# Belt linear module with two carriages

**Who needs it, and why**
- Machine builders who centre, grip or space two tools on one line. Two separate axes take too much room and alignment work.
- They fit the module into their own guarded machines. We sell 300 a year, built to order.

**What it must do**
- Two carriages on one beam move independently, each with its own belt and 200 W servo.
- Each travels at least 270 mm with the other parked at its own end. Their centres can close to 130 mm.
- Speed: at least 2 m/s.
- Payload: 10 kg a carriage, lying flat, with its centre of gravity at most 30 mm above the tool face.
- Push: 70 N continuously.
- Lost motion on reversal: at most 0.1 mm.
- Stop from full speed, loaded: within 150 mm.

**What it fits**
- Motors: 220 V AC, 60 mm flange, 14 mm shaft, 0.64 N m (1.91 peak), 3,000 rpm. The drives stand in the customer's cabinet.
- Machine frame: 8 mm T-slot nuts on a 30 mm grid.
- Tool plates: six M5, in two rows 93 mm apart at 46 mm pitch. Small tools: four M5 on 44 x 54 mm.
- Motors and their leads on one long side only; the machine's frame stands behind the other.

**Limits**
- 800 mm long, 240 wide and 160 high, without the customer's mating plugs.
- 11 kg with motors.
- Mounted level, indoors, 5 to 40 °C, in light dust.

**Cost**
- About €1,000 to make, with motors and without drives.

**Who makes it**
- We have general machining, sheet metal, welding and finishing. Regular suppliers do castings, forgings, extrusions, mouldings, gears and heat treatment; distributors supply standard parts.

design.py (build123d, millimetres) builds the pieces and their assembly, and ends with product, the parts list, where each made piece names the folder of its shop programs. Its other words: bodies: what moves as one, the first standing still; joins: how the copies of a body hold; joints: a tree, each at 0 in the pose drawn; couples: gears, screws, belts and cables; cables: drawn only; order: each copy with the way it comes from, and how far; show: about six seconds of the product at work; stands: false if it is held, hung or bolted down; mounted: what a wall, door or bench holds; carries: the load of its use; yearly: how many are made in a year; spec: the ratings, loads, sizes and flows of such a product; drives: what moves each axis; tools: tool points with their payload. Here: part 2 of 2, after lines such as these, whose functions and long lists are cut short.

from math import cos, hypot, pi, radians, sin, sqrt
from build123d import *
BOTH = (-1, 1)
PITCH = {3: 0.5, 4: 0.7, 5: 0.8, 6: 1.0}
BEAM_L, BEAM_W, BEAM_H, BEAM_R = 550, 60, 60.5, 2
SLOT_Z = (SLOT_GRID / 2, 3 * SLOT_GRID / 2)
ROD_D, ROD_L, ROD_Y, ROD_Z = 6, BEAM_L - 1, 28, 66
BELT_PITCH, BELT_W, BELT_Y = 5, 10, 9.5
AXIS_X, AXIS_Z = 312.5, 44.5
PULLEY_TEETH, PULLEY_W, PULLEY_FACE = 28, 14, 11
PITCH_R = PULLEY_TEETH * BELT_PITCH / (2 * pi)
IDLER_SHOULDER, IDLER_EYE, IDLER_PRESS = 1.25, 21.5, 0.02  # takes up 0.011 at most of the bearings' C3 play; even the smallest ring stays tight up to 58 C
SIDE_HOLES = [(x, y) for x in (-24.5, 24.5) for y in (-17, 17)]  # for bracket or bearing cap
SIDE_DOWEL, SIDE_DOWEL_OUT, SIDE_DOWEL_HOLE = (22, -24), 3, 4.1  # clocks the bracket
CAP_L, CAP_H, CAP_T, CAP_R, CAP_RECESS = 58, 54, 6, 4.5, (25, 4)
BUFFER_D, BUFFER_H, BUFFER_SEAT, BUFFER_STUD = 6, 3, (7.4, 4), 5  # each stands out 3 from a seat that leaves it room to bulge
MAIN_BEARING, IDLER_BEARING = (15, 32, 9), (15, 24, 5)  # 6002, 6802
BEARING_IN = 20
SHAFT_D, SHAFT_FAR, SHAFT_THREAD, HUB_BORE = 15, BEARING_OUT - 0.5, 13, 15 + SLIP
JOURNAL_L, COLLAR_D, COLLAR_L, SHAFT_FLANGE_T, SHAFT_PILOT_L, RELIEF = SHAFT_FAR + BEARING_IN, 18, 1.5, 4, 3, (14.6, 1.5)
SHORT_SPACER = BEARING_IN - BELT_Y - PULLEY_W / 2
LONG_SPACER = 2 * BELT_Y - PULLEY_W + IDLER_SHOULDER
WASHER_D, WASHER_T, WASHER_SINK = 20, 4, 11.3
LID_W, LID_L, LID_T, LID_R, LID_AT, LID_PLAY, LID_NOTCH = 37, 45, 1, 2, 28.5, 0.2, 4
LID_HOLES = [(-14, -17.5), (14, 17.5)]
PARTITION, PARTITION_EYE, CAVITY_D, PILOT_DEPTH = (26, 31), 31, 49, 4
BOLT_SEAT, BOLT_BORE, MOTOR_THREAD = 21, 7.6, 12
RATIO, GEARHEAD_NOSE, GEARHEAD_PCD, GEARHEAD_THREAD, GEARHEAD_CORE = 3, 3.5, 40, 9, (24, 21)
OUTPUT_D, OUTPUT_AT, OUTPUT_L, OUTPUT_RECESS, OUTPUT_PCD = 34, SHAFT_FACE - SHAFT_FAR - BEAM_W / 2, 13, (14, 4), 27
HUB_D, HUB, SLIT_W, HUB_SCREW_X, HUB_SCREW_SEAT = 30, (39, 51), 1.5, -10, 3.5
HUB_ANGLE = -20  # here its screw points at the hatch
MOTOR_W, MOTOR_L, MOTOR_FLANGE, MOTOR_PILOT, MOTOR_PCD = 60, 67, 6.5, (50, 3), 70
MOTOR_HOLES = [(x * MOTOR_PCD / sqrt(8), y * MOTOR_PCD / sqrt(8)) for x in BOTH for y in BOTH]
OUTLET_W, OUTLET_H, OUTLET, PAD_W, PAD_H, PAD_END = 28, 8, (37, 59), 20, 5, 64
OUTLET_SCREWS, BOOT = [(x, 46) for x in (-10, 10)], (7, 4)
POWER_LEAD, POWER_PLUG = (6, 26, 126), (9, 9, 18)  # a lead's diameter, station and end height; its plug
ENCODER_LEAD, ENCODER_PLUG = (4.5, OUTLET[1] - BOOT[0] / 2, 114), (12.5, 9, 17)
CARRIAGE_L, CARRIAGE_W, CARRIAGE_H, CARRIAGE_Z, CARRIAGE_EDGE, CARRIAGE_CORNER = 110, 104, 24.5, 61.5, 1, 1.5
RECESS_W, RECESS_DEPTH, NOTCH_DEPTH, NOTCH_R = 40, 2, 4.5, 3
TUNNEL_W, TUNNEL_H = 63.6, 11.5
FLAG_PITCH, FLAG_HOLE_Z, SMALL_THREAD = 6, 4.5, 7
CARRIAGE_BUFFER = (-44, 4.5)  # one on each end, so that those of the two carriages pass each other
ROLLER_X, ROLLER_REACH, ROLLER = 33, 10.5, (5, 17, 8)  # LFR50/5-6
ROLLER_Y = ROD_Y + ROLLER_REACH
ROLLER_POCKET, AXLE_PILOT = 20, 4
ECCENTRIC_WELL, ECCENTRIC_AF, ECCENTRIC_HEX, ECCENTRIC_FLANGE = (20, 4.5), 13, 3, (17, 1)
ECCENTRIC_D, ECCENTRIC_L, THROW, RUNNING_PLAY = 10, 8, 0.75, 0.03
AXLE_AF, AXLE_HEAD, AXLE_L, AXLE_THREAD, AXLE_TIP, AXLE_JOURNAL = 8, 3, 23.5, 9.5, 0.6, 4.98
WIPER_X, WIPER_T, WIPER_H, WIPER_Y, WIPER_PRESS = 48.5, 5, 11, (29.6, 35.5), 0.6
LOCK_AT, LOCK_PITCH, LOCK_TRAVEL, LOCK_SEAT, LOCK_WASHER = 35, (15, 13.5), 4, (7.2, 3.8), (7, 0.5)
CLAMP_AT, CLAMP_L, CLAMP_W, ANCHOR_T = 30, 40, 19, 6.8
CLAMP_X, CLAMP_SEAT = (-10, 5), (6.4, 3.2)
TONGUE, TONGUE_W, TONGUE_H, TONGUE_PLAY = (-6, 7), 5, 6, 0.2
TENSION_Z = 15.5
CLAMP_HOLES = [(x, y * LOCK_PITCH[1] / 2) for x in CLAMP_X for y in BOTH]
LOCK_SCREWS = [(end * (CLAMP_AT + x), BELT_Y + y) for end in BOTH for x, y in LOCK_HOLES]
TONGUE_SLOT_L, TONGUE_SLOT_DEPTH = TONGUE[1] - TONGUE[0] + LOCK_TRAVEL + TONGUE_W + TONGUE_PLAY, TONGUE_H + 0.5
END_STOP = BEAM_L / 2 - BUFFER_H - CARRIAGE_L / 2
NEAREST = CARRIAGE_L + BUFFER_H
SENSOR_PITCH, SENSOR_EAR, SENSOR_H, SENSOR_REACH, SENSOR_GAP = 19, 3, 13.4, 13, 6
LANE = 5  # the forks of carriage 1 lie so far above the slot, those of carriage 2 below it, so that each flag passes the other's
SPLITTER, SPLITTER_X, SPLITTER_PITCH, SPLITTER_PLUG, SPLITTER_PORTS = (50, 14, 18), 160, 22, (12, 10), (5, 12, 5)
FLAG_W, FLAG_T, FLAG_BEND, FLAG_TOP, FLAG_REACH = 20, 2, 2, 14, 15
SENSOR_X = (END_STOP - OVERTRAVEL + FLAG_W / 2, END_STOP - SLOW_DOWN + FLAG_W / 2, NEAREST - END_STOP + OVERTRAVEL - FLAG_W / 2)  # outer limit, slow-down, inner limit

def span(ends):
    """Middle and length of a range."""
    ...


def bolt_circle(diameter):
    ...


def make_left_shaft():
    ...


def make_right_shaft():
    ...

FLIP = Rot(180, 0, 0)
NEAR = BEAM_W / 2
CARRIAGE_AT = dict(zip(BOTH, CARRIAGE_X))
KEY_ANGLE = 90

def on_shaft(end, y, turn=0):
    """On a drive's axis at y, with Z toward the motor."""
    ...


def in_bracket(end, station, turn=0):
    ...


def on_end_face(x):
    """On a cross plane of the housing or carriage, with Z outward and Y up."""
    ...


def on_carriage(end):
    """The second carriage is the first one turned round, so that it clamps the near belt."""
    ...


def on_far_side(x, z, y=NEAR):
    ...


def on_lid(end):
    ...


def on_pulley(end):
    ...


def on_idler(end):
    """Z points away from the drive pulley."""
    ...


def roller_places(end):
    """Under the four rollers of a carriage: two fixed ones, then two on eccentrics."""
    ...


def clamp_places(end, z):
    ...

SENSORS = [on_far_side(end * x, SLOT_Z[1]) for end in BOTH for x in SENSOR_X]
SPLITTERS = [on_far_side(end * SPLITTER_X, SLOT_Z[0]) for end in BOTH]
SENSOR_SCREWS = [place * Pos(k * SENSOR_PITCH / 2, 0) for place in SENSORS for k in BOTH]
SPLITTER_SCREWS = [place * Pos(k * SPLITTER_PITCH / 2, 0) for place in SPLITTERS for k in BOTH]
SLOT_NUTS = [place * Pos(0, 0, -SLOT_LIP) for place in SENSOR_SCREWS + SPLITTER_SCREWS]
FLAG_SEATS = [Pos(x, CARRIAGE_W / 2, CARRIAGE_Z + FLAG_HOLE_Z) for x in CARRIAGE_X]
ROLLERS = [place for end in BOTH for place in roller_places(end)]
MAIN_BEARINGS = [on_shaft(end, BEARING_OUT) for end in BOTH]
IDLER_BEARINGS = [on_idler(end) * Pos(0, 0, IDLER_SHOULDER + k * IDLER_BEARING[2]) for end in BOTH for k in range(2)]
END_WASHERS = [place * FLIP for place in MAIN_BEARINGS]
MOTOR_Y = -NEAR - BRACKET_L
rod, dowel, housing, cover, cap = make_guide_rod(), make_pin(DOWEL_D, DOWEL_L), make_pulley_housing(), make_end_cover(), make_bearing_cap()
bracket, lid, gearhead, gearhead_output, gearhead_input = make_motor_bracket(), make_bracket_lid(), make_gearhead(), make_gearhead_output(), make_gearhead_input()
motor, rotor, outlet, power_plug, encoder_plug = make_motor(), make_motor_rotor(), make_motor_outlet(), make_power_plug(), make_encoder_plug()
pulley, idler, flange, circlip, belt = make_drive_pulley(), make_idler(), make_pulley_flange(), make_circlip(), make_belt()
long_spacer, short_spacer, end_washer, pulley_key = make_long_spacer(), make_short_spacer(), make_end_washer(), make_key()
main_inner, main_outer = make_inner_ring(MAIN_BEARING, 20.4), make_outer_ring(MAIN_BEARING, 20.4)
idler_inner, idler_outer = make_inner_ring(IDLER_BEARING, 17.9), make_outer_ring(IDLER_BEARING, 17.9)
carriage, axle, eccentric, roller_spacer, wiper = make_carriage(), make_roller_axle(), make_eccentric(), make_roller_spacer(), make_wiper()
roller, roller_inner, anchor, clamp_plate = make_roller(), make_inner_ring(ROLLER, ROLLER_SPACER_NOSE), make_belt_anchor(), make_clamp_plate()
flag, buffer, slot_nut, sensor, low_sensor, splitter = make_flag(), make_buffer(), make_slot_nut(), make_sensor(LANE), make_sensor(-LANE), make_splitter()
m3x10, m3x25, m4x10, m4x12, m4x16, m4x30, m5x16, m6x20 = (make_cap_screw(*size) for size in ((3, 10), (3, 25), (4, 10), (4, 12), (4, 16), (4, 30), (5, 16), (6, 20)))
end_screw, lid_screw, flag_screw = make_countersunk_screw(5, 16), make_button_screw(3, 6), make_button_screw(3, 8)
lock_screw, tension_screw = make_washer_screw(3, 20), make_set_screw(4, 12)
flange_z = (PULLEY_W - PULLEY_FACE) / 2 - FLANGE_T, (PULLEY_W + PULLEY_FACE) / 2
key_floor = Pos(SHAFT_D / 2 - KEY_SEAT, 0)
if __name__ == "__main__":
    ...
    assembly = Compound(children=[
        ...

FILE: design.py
        *[on_shaft(end, NEAR + CAP_T) * Pos(x, y) * FLIP * m4x16 for end in BOTH for x, y in SIDE_HOLES],  # Cap screw
        on_shaft(-1, SHAFT_FAR, KEY_ANGLE) * make_left_shaft(),  # Left shaft-1
        on_shaft(1, SHAFT_FAR, KEY_ANGLE) * make_right_shaft(),  # Right shaft-1
        *[on_shaft(end, -BEARING_IN - COLLAR_L) * Pos(x, y) * FLIP * m4x10 for end in BOTH for x, y in bolt_circle(OUTPUT_PCD)],  # Shaft screw
        *[on_shaft(end, -end * BELT_Y, KEY_ANGLE) * key_floor * pulley_key for end in BOTH],  # Pulley key
        *[on_pulley(end) * pulley for end in BOTH],  # Drive pulley
        *[on_idler(end) * idler for end in BOTH],  # Idler
        *[place(end) * Pos(0, 0, z) * flange for place in (on_pulley, on_idler) for end in BOTH for z in flange_z],  # Pulley flange
        *[place * idler_inner for place in IDLER_BEARINGS],  # Idler bearing inner
        *[place * idler_outer for place in IDLER_BEARINGS],  # Idler bearing outer
        *[on_idler(end) * Pos(0, 0, IDLER_SHOULDER + 2 * IDLER_BEARING[2]) * circlip for end in BOTH],  # Circlip
        *[on_idler(end) * Pos(0, 0, IDLER_SHOULDER + z) * long_spacer for end in BOTH for z in (-LONG_SPACER, 2 * IDLER_BEARING[2])],  # Long spacer
        *[on_shaft(end, -end * (BEARING_IN - SHORT_SPACER / 2) + SHORT_SPACER / 2) * short_spacer for end in BOTH],  # Short spacer
        *[place * main_inner for place in MAIN_BEARINGS],  # Main bearing inner
        *[place * main_outer for place in MAIN_BEARINGS],  # Main bearing outer
        *[place * end_washer for place in END_WASHERS],  # End washer
        *[place * Pos(0, 0, WASHER_T - 0.05) * end_screw for place in END_WASHERS],  # End screw
        *[Location(Plane((0, -end * BELT_Y, AXIS_Z), (1, 0, 0), (0, -1, 0))) * belt for end in BOTH],  # Belt
        *[in_bracket(end, 0) * bracket for end in BOTH],  # Motor bracket
        *[in_bracket(end, -SIDE_DOWEL_OUT) * Pos(*SIDE_DOWEL) * dowel for end in BOTH],  # Dowel
        *[in_bracket(end, BOLT_SEAT) * Pos(x, y) * m4x30 for end in BOTH for x, y in SIDE_HOLES],  # Bracket screw
        *[in_bracket(end, 0) * gearhead for end in BOTH],  # Gearhead
        *[in_bracket(end, 0) * gearhead_output for end in BOTH],  # Gearhead output
        *[in_bracket(end, 0, HUB_ANGLE) * gearhead_input for end in BOTH],  # Gearhead input
        *[in_bracket(end, PARTITION[1]) * Pos(x, y) * m4x12 for end in BOTH for x, y in bolt_circle(GEARHEAD_PCD)],  # Gearhead screw
        *[in_bracket(end, span(HUB)[0], HUB_ANGLE) * Location((HUB_SCREW_X, HUB_SCREW_SEAT, 0), (-90, 0, 0)) * m4x12 for end in BOTH],  # Hub screw
        *[on_shaft(end, MOTOR_Y) * motor for end in BOTH],  # Motor
        *[on_shaft(end, MOTOR_Y, HUB_ANGLE) * rotor for end in BOTH],  # Motor rotor
        *[on_shaft(end, MOTOR_Y) * outlet for end in BOTH],  # Motor outlet
        *[Pos(end * AXIS_X, MOTOR_Y - POWER_LEAD[1], POWER_LEAD[2]) * power_plug for end in BOTH],  # Power plug
        *[Pos(end * AXIS_X, MOTOR_Y - ENCODER_LEAD[1], ENCODER_LEAD[2]) * encoder_plug for end in BOTH],  # Encoder plug
        *[on_shaft(end, MOTOR_Y - MOTOR_FLANGE) * Pos(x, y) * m5x16 for end in BOTH for x, y in MOTOR_HOLES],  # Motor screw
        *[on_lid(end) * lid for end in BOTH],  # Bracket lid
        *[on_lid(end) * Pos(x, y, LID_T) * lid_screw for end in BOTH for x, y in LID_HOLES],  # Lid screw
        *[on_carriage(end) * carriage for end in BOTH],  # Carriage
        *[on_carriage(end) * Location((k * ROLLER_X, ROLLER_Y, CARRIAGE_H - ECCENTRIC_WELL[1]), (0, 0, 90 + 90 * k)) * eccentric for end in BOTH for k in BOTH],  # Eccentric
        *[place * Pos(0, 0, ROLLER[2]) * roller_spacer for place in ROLLERS],  # Roller spacer
        *[place * roller_inner for place in ROLLERS],  # Roller inner
        *[place * roller for place in ROLLERS],  # Roller
        *[place * axle for place in ROLLERS],  # Roller axle
        *[on_carriage(end) * Rot(0, 0, turn) * on_end_face(k * WIPER_X - WIPER_T / 2) * Pos(ROD_Y, ROD_Z - CARRIAGE_Z) * wiper for end in BOTH for turn in (0, 180) for k in BOTH],  # Wiper
        *[on_carriage(end) * Rot(0, 0, turn) * on_end_face(CARRIAGE_L / 2 - BUFFER_SEAT[1]) * Pos(*CARRIAGE_BUFFER) * buffer for end in BOTH for turn in (0, 180)],  # Buffer
        *[place * anchor for end in BOTH for place in clamp_places(end, CARRIAGE_Z + TUNNEL_H)],  # Belt anchor
        *[place * clamp_plate for end in BOTH for place in clamp_places(end, CARRIAGE_Z + TUNNEL_H - ANCHOR_T)],  # Clamp plate
        *[place * Pos(x, y) * m3x10 for end in BOTH for place in clamp_places(end, CARRIAGE_Z + TUNNEL_H - CLAMP_SEAT[1]) for x, y in CLAMP_HOLES],  # Clamp screw
        *[on_carriage(end) * Pos(x, y, CARRIAGE_H - RECESS_DEPTH - LOCK_SEAT[1]) * lock_screw for end in BOTH for x, y in LOCK_SCREWS],  # Lock screw
        *[place * on_end_face(TONGUE[1] + 12) * tension_screw for end in BOTH for place in clamp_places(end, CARRIAGE_Z + TENSION_Z)],  # Tension screw
        *[place * Pos(0, 0, -drop) * flag for place, drop in zip(FLAG_SEATS, (0, 2 * LANE))],  # Flag
        *[place * on_far_side(k * FLAG_PITCH / 2, 0, FLAG_T) * flag_screw for place in FLAG_SEATS for k in BOTH],  # Flag screw
        *[place * slot_nut for place in SLOT_NUTS],  # Slot nut
        *[place * sensor for place in SENSORS[:3]],  # Sensor
        *[place * low_sensor for place in SENSORS[3:]],  # Low sensor
        *[place * Pos(0, 0, SENSOR_EAR) * m3x10 for place in SENSOR_SCREWS],  # Sensor screw
        *[place * splitter for place in SPLITTERS],  # Splitter
        *[place * Pos(0, 0, SPLITTER[2]) * m3x25 for place in SPLITTER_SCREWS],  # Splitter screw
    ])


def copies(name, count, n=None):
    """The copies of a piece that drive or carriage n has `count` of; those of both if n is left out."""
    return [f"{name}-{k + 1}" for k in (range(2 * count) if n is None else range((n - 1) * count, n * count))]


def made(name, material, finish, **more):
    return {name: {"folder": name.lower().replace(" ", "_"), "material": material, "finish": finish, **more}}


def thread(d, start, stop, male=False):
    return {"male": male, "d": d, "pitch": PITCH[d], "from": list(start), "to": list(stop)}


def put(names, way, travel):
    return {"put": [names] if isinstance(names, str) else names, "from": list(way), "travel": travel}


ALLOY, SERVO = "aluminium 6061-T6", "AC servo motor 220 V 200 W, 60 flange, 0.64 N m, 3000 rpm, high-inertia rotor 0.29 kg cm2, 17-bit absolute encoder"
GEARHEAD = "sealed planetary servo gearbox 3:1, frame 50, flange output, clamp hub 14, backlash 3 arcmin, 10 N m, 1200 N radial"
FORK_SENSOR = "slotted photoelectric sensor 5-24 V DC 15 mA, NPN, off when dark, slot 6, holes 19 apart"
FREE_CUTTING = "free-cutting steel 11SMnPb30"
TRACK_ROLLER = "track roller bearing LFR50/5-6-2Z"
MOTOR_TORQUE, MOTOR_PEAK, MOTOR_RPM, EFFICIENCY, PAYLOAD = 0.64, 1.91, 3000, 0.95, 10
DEGREES_PER_MM = 360 / (PULLEY_TEETH * BELT_PITCH)
NEWTONS_PER_NM = RATIO * EFFICIENCY * 1000 / PITCH_R
DRIVES = [(1, -1, "left", "Left shaft-1"), (2, 1, "right", "Right shaft-1")]
X, Y, Z, MINUS_Y, MINUS_Z = (1, 0, 0), (0, 1, 0), (0, 0, 1), (0, -1, 0), (0, 0, -1)

pieces = {
    **made("Beam", "aluminium 6063-T6", "aluminium", set=True),
    **made("Guide rod", "hardened shaft steel", "chrome"),
    **made("Pulley housing", ALLOY, "aluminium"),
    **made("End cover", ALLOY, "aluminium"),
    **made("Bearing cap", ALLOY, "aluminium"),
    **made("Motor bracket", ALLOY, "aluminium"),
    **made("Bracket lid", "aluminium 5052-H32", "aluminium"),
    **made("Left shaft", "steel C45", "steel"),
    **made("Right shaft", "steel C45", "steel"),
    **made("Drive pulley", ALLOY, "aluminium", set=True),
    **made("Idler", ALLOY, "aluminium", set=True),
    **made("Pulley flange", "stainless steel 304", "stainless steel"),
    **made("Long spacer", FREE_CUTTING, "blackened steel"),
    **made("Short spacer", FREE_CUTTING, "blackened steel"),
    **made("End washer", FREE_CUTTING, "blackened steel"),
    **made("Carriage", ALLOY, "aluminium", threads=[thread(5, (k * ROLLER_X, -ROLLER_Y, CARRIAGE_H), (k * ROLLER_X, -ROLLER_Y, TUNNEL_H + AXLE_PILOT)) for k in BOTH]),
    **made("Roller axle", "alloy steel 42CrMo4", "zinc steel", threads=[thread(5, (0, 0, AXLE_L), (0, 0, AXLE_L - AXLE_THREAD), male=True)]),
    **made("Eccentric", "stainless steel 303", "stainless steel", threads=[thread(5, (THROW, 0, ECCENTRIC_FLANGE[1] + ECCENTRIC_HEX), (THROW, 0, AXLE_PILOT - ECCENTRIC_L))]),
    **made("Roller spacer", "stainless steel 303", "stainless steel"),
    **made("Wiper", "felt", "light grey felt"),
    **made("Belt anchor", ALLOY, "aluminium"),
    **made("Clamp plate", "mild steel S235", "zinc steel"),
    **made("Flag", "stainless steel 304", "stainless steel"),
    "Motor": {"bought": SERVO, "finish": "aluminium", "material": "aluminium", "grams": 640},
    "Motor rotor": {"bought": SERVO, "finish": "steel", "material": "steel", "grams": 230},
    "Motor outlet": {"bought": SERVO, "finish": "black plastic", "material": "PA6-GF30", "grams": 8},
    "Power plug": {"bought": SERVO, "finish": "black plastic", "material": "PA6", "grams": 6},
    "Encoder plug": {"bought": SERVO, "finish": "black plastic", "material": "PA6", "grams": 6},
    "Belt": {"bought": "timing belt HTD 5M-10, open-ended, polyurethane with steel cords, cut to 274 teeth", "finish": "black rubber", "material": "TPU", "grams": 60},
    "Gearhead": {"bought": GEARHEAD, "finish": "blackened steel", "material": "steel", "grams": 280,
                 "threads": [thread(4, (x, y, PARTITION[0]), (x, y, PARTITION[0] - GEARHEAD_THREAD)) for x, y in bolt_circle(GEARHEAD_PCD)]},
    "Gearhead output": {"bought": GEARHEAD, "finish": "steel", "material": "steel", "grams": 125,
                        "threads": [thread(4, (x, y, OUTPUT_AT), (x, y, OUTPUT_AT + GEARHEAD_THREAD)) for x, y in bolt_circle(OUTPUT_PCD)]},
    "Gearhead input": {"bought": GEARHEAD, "finish": "steel", "material": "steel", "grams": 85,
                       "threads": [thread(4, (HUB_SCREW_X, -SLIT_W / 2, span(HUB)[0]), (HUB_SCREW_X, HUB_SCREW_X - 1, span(HUB)[0]))]},
    "Buffer": {"bought": "polyurethane buffer 6 x 7, 90 Shore A, with M3 stud", "finish": "black rubber", "material": "TPU", "grams": 0.6, "threads": [thread(3, (0, 0, 0), (0, 0, -BUFFER_STUD), male=True)]},
    "Main bearing inner": {"bought": "BEARING 6002"},
    "Main bearing outer": {"bought": "BEARING 6002"},
    "Idler bearing inner": {"bought": "BEARING 6802"},  # sealed, with C3 play
    "Idler bearing outer": {"bought": "BEARING 6802"},
    "Roller inner": {"bought": TRACK_ROLLER, "finish": "steel", "material": "bearing steel 100Cr6", "grams": 2},
    "Roller": {"bought": TRACK_ROLLER, "finish": "steel", "material": "bearing steel 100Cr6", "grams": 7},
    "Dowel": {"bought": "ISO2338 4x12"},
    "Circlip": {"bought": "internal snap ring SB 24x1", "finish": "blackened steel", "material": "spring steel", "grams": 1, "flexible": True},
    "Pulley key": {"bought": "parallel key DIN 6885 A 5x5x12", "finish": "steel", "material": "steel C45", "grams": 2.1},
    "Slot nut": {"bought": "T-slot nut, slot 8, M3", "finish": "zinc steel", "material": "steel", "grams": 7, "threads": [thread(3, (0, 0, 1.5), (0, 0, -4.5))]},
    "Sensor": {"bought": f"{FORK_SENSOR}, left-hand fork", "finish": "black plastic", "material": "PBT-GF30", "grams": 5},
    "Low sensor": {"bought": f"{FORK_SENSOR}, right-hand fork", "finish": "black plastic", "material": "PBT-GF30", "grams": 5},
    "Splitter": {"bought": "sensor splitter, 3 ports to M12 5-pole plug, 30 V 2 A", "finish": "black plastic", "material": "PA6", "grams": 22},
    "Housing screw": {"bought": "ISO4762 M6x20", "finish": "blackened steel"},
    "Cover screw": {"bought": "ISO4762 M4x10", "finish": "blackened steel"},
    "Cap screw": {"bought": "ISO4762 M4x16", "finish": "blackened steel"},
    "Bracket screw": {"bought": "ISO4762 M4x30", "finish": "blackened steel"},
    "Gearhead screw": {"bought": "ISO4762 M4x12", "finish": "blackened steel"},
    "Shaft screw": {"bought": "ISO4762 M4x10", "finish": "blackened steel"},
    "Hub screw": {"bought": "ISO4762 M4x12", "finish": "blackened steel"},
    "Motor screw": {"bought": "ISO4762 M5x16", "finish": "zinc steel"},
    "End screw": {"bought": "ISO10642 M5x16", "finish": "blackened steel"},
    "Lid screw": {"bought": "ISO7380 M3x6", "finish": "stainless steel"},
    "Flag screw": {"bought": "ISO7380 M3x8", "finish": "stainless steel"},
    "Clamp screw": {"bought": "ISO4762 M3x10", "finish": "zinc steel"},
    "Lock screw": {"bought": "socket cap screw M3x20, 8.8, with captive washer 7 x 0.5 (ISO 10644)", "finish": "zinc steel", "material": "steel", "grams": 1.5,
                   "threads": [thread(3, (0, 0, -1), (0, 0, LOCK_WASHER[1] - 20), male=True)]},
    "Tension screw": {"bought": "ISO4026 M4x12", "finish": "blackened steel"},
    "Sensor screw": {"bought": "ISO4762 M3x10"},
    "Splitter screw": {"bought": "ISO4762 M3x25"},
}

bodies, joints, couples, cables, carriage_steps, drive_steps, belt_steps, closing_steps = {"frame": []}, [], [], [], [], [], [], []
joins = [[rod_name, "Beam-1", "crimp"] for rod_name in copies("Guide rod", 1)] + [[name, "Beam-1", "press"] for name in copies("Dowel", 2)]

for n, end, side, shaft_name in DRIVES:
    def own(name, count=1, n=n):
        return copies(name, count, n)

    def one(name, n=n):
        return f"{name}-{n}"

    slide, outward, keyed_side = f"carriage {n}", (end, 0, 0), (0, -end, 0)
    other, idler_side = 3 - n, (0, end, 0)
    on_axis = [end * AXIS_X, 0, AXIS_Z]
    pulley_flanges, idler_flanges = own("Pulley flange", 2), copies("Pulley flange", 2, n + 2)
    carriage_buffers = copies("Buffer", 2, n + 2)
    gearhead_parts, bracket_dowel = list(map(one, ("Gearhead", "Gearhead output", "Gearhead input"))), f"Dowel-{4 + n}"

    bodies[slide] = [one("Carriage"), one("Flag"), *carriage_buffers, *own("Clamp screw", 8), *own("Lock screw", 8),
                     *(c for name in ("Eccentric", "Belt anchor", "Clamp plate", "Tension screw", "Flag screw") for c in own(name, 2)),
                     *(c for name in ("Roller spacer", "Roller inner", "Roller axle", "Wiper") for c in own(name, 4))]
    bodies[f"{side} shaft"] = [shaft_name, *map(one, ("Gearhead output", "Pulley key", "Drive pulley", "Short spacer", "Main bearing inner", "End washer", "End screw")),
                               *pulley_flanges, *own("Shaft screw", 4), *own("Idler bearing inner", 2), *own("Long spacer", 2)]
    bodies[f"{side} idler"] = [one("Idler"), one("Circlip"), *idler_flanges, *own("Idler bearing outer", 2)]
    bodies[f"{side} rotor"] = list(map(one, ("Gearhead input", "Hub screw", "Motor rotor")))

    # Each range runs from buffer to buffer, with the other carriage parked
    reach = sorted((end * END_STOP - CARRIAGE_AT[end], end * (NEAREST - END_STOP) - CARRIAGE_AT[end]))
    joints += [
        {"name": slide, "type": "slide", "on": "frame", "moves": slide, "at": [CARRIAGE_AT[end], 0, ROD_Z], "axis": X, "range": reach, "after": {f"carriage {other}": -end * END_STOP - CARRIAGE_AT[-end]}},
        {"name": f"{side} shaft", "type": "hinge", "on": "frame", "moves": f"{side} shaft", "at": on_axis, "axis": Y},
        {"name": f"{side} idler", "type": "hinge", "on": "frame", "moves": f"{side} idler", "at": [end * AXIS_X, end * BELT_Y, AXIS_Z], "axis": Y},
        {"name": f"{side} rotor", "type": "hinge", "on": "frame", "moves": f"{side} rotor", "at": [end * AXIS_X, -NEAR - PARTITION[0], AXIS_Z], "axis": Y},
    ]
    couples += [
        # The belt runs from one clamp round this carriage's drive pulley, back through the beam and round the far idler to the other clamp
        {"follows": f"{side} shaft", "drive": slide, "ratio": DEGREES_PER_MM, "between": [one("Drive pulley"), own("Clamp plate", 2)[0]], "belt": one("Belt")},
        {"follows": f"{DRIVES[other - 1][2]} idler", "drive": slide, "ratio": DEGREES_PER_MM, "between": [f"Idler-{other}", own("Clamp plate", 2)[1]], "belt": one("Belt")},
        {"follows": f"{side} rotor", "drive": f"{side} shaft", "ratio": RATIO, "between": [one("Gearhead input"), one("Gearhead output")], "unit": True},
    ]
    for name, place in zip(own("Roller", 4), roller_places(end)):
        body = name.lower().replace("-", " ")
        bodies[body] = [name]
        joints.append({"name": body, "type": "hinge", "on": slide, "moves": body, "at": [place.position.X, place.position.Y, ROD_Z], "axis": Z})
        couples.append({"follows": body, "drive": slide, "between": [name, f"Guide rod-{1 + (place.position.Y > 0)}"], "friction": True})

    joins += [[name, one("Drive pulley"), "stake"] for name in pulley_flanges] + [[name, one("Idler"), "stake"] for name in idler_flanges]
    joins += [[name, one("Idler"), "press"] for name in own("Idler bearing outer", 2)]
    joins += [[name, one("Carriage"), "glue"] for name in own("Wiper", 4)]
    joins += [[one("Circlip"), one("Idler"), "snap"], [bracket_dowel, one("Motor bracket"), "press"], [one("Gearhead input"), one("Motor rotor"), "clamp"]]

    carriage_steps += [
        {"group": slide, "steps": [
            {"put": [one("Carriage")]}, put(own("Eccentric", 2), Z, 15), put(own("Roller spacer", 4), MINUS_Z, 15),
            *(put([inner, outer], MINUS_Z, 15) for inner, outer in zip(own("Roller inner", 4), own("Roller", 4))),
            put(own("Roller axle", 4), MINUS_Z, 30), put(own("Wiper", 4), MINUS_Z, 15),
            put(carriage_buffers[0], (-end, 0, 0), 10), put(carriage_buffers[1], outward, 10),
            put(one("Flag"), Y, 25), put(own("Flag screw", 2), Y, 10)]},
        put(f"@{slide}", outward, 180),
    ]
    # The drive is built on the bench, with its shaft upright, and goes into the housing in one piece; it comes out the same way
    stack = [[put(own("Long spacer", 2)[1], Y, 55)],
             [{"group": f"{side} idler", "steps": [
                 {"put": [one("Idler")]}, put(idler_flanges[0], keyed_side, 5), put(idler_flanges[1], idler_side, 5),
                 *(put([inner, outer], idler_side, 20) for inner, outer in zip(own("Idler bearing inner", 2), own("Idler bearing outer", 2))),
                 put(one("Circlip"), idler_side, 8)]}, put(f"@{side} idler", Y, 55)],
             [put(own("Long spacer", 2)[0], Y, 55)],
             [{"group": f"{side} pulley", "steps": [{"put": [one("Drive pulley")]}, put(pulley_flanges[0], Y, 5), put(pulley_flanges[1], MINUS_Y, 5)]},
              put(one("Pulley key"), Z, 8), put(f"@{side} pulley", Y, 55)],
             [put(one("Short spacer"), Y, 55)]][::-end]
    drive_steps += [
        {"group": f"{side} housing", "steps": [{"put": [one("Pulley housing")]}, put(own("Buffer", 2), (-end, 0, 0), 12)]},
        put(f"@{side} housing", outward, 20), put(own("Housing screw", 4), outward, 90),
        {"group": f"{side} drive", "steps": [
            {"put": [one("Motor bracket")]}, put(bracket_dowel, Y, 12), put(gearhead_parts, Y, 60), put(own("Gearhead screw", 4), MINUS_Y, 45),
            put(shaft_name, Y, 10), put(own("Shaft screw", 4), Y, 65), *(step for steps in stack for step in steps),
            put([one("Main bearing inner"), one("Main bearing outer")], Y, 15), put(one("End washer"), Y, 8), put(one("End screw"), Y, 20)]},
        put(f"@{side} drive", MINUS_Y, 70), put(own("Bracket screw", 4), MINUS_Y, 70), put(one("Bearing cap"), Y, 20), put(own("Cap screw", 4), Y, 20),
    ]
    for k, way in enumerate((end, -end)):
        anchor_name, clamp = own("Belt anchor", 2)[k], 2 * n - 1 + k
        belt_steps += [
            {"group": f"clamp {clamp}", "steps": [{"put": [f"Clamp plate-{clamp}"]}, put(anchor_name, Z, 10), put(copies("Clamp screw", 4, clamp), Z, 20)]},
            {"put": [f"@clamp {clamp}"], "path": [[0, 0, -TONGUE_SLOT_DEPTH], [way * (CLAMP_L + 7), 0, 0], [0, 0, 30]], "aside": {one("Belt"): [0, end * (BELT_W + 5), 0]}},
            put(copies("Lock screw", 4, clamp), Z, 30), put(own("Tension screw", 2)[k], (way, 0, 0), 20),
        ]
    closing_steps += [
        put(list(map(one, ("Motor", "Motor rotor", "Motor outlet", "Power plug", "Encoder plug"))), MINUS_Y, 35), put(own("Motor screw", 4), MINUS_Y, 80),
        put(one("Hub screw"), (-sin(radians(HUB_ANGLE)), 0, cos(radians(HUB_ANGLE))), 45),
        put(one("Bracket lid"), Z, 10), put(own("Lid screw", 2), Z, 10), put(one("End cover"), outward, 10), put(own("Cover screw", 4), outward, 15),
    ]

    x, roof = end * AXIS_X, AXIS_Z + MOTOR_W / 2
    cables += [
        {"d": POWER_LEAD[0], "finish": "black rubber", "through": [["frame", [x, MOTOR_Y - OUTLET[0], roof + OUTLET_H / 2], [0, 1, 1]], ["frame", [x, MOTOR_Y - POWER_LEAD[1], roof + 26], Z], ["frame", [x, MOTOR_Y - POWER_LEAD[1], POWER_LEAD[2]], Z]]},
        {"d": ENCODER_LEAD[0], "finish": "black rubber", "through": [["frame", [x, MOTOR_Y - ENCODER_LEAD[1], roof + OUTLET_H + BOOT[1]], Z], ["frame", [x, MOTOR_Y - ENCODER_LEAD[1], ENCODER_LEAD[2]], Z]]},
    ]
    # Each sensor's lead drops to the lower slot and runs to the splitter on its half of the beam
    for at, port in zip(SENSOR_X, SPLITTER_PORTS):
        half = end if at > 0 else -end
        way, foot = half if abs(at) < SPLITTER_X else -half, SLOT_Z[1] - SENSOR_H / 2 - LANE * (end > 0)
        cables.append({"d": 3, "finish": "black rubber", "through": [
            ["frame", [end * at, NEAR + 2, foot], MINUS_Z], ["frame", [end * at + 20 * way, NEAR + port, SLOT_Z[0]], (way, 0, 0)],
            ["frame", [half * SPLITTER_X - way * SPLITTER[0] / 2, NEAR + port, SLOT_Z[0]], (way, 0, 0)]]})

# Housing and gearhead screws, and every screw that turns with a shaft or rides on a carriage, go in with medium threadlocker
order = [
    {"put": ["Beam-1"]}, put(copies("Guide rod", 1), X, BEAM_L + 10),
    *(put([f"Slot nut-{k + 1}" for k, place in enumerate(SLOT_NUTS) if end * place.position.X > 0], (end, 0, 0), 230) for end in BOTH),
    *(put(copies("Dowel", 2, n), (end, 0, 0), 12) for n, end, *_ in DRIVES),
    put(copies("Sensor", 3, 1) + copies("Low sensor", 3, 1), Y, 10), put(copies("Sensor screw", 6), Y, 15), put(copies("Splitter", 1), Y, 10), put(copies("Splitter screw", 2), Y, 25),
    *carriage_steps, *drive_steps,
    {"put": copies("Belt", 1), "in_place": "threaded"},
    # Each belt end is lifted out of the trough beside its carriage, laid in its plate flush with the far end, and shut in for good by the clamp screws.
    # The clamp is laid in the trough, the carriage runs over it, and the lock screws draw it up; they are left a quarter turn short of tight.
    # The tension screws draw the belt to 250 N, and then the lock screws are tightened. Retensioning leaves the clamp screws alone.
    *belt_steps,
    *closing_steps,
]

product = {
    "name": "Dual-carriage belt linear module",
    "yearly": 300,
    "pieces": pieces,
    "bodies": bodies,
    "joins": joins,
    "joints": joints,
    "couples": couples,
    # 46.7 mm a motor turn: 2,333 mm/s, and 82 N rated, which speeds up carriage and payload at over 6 m/s2. With 10 kg the load's inertia is
    # 21 times the rotor's, of 30 allowed. Gearhead (0.02) and tooth gaps (0.04) lose 0.06 mm on reversal.
    "drives": [{"joint": f"carriage {n}", "by": [f"Motor-{n}", f"Motor rotor-{n}"], "rated": round(MOTOR_TORQUE * NEWTONS_PER_NM), "peak": round(MOTOR_PEAK * NEWTONS_PER_NM),
                "speed": round(MOTOR_RPM / 60 / RATIO * PULLEY_TEETH * BELT_PITCH), "brake": False} for n in (1, 2)],
    "tools": [{"on": f"Carriage-{n}", "at": [CARRIAGE_AT[end], 0, CARRIAGE_Z + CARRIAGE_H], "payload_kg": PAYLOAD} for n, end, *_ in DRIVES],
    # Supply, all from the control cabinet, which holds one servo drive for each motor:
    # - 220 V AC, 2.3 A a drive, through a 6 A breaker and a contactor. Each motor takes 1.6 A, 4.9 A at peak, through its
    #   6 mm lead (4 x 0.5 mm2: U, V, W and the earth of its case) and keyed 4-pole plug, rated 7 A. The axes lie level, so the motors have no holding brake.
    # - 5 V DC, 0.2 A from each drive to its encoder, through the 4.5 mm shielded lead and keyed 6-pole plug (supply, data pair, battery).
    # - 24 V DC, 90 mA to six sensors: an outer limit, a slow-down switch and an inner limit for each carriage. A 3 mm lead runs from each to the
    #   nearer splitter, whose M12 plug takes three signals to the drives' inputs. A broken lead reads as a tripped switch.
    # Stopping, with 11.6 kg moving (payload, carriage, rotor):
    # - The two-channel stop button, or a fault of either drive, brakes both motors at peak torque into the drives' 50 W resistors: 0.11 s and
    #   135 mm from full speed, 2 ms of delay included. After 0.2 s a safety relay takes the torque off and opens the contactor (stop category 1).
    #   Without supply, each drive's dynamic brake relay drops and shorts the windings.
    # - The slow-down switch trips 155 ahead of the outer buffers, and 186 ahead of the inner end. From there the drive, whatever it is told,
    #   keeps under a braking ramp that ends at the limit ahead, so the carriage arrives there at 0.25 m/s at most. That is also the homing speed.
    # - Each limit trips 10 ahead of the buffers, which leaves a stroke of 300, and stops 0.6 m/s short of them. With the buffers' 1.5 J it stops 0.85 m/s.
    # - The controller keeps the carriages 115 apart between centres, plus their braking distances, by both absolute encoders. Where they work in
    #   separate zones, the inner limits and slow-down switches are slid along their slot to the ends of these.
    "cables": cables,
    "order": order,
    "show": [{"move": {"carriage 1": 115, "carriage 2": -105}, "seconds": 1.2}, {"move": {"carriage 1": 265, "carriage 2": 40}, "seconds": 1.2},
             {"move": {"carriage 1": -30, "carriage 2": -255}, "seconds": 1.8}, {"move": {"carriage 1": -30, "carriage 2": 40}, "seconds": 1.2}, {"move": {"carriage 1": 0, "carriage 2": 0}, "seconds": 0.6}],
    "carries": [{"on": [f"Carriage-{n}"], "newtons": round(9.81 * PAYLOAD)} for n in (1, 2)],
    "stands": False,  # it is bolted by the beam's slots into a machine, whose guard covers the open belts and the carriages' pinch points
    "mounted": ["Beam-1"],
    "spec": {"grams": 9000, "volts": 220, "watts": 400},
}
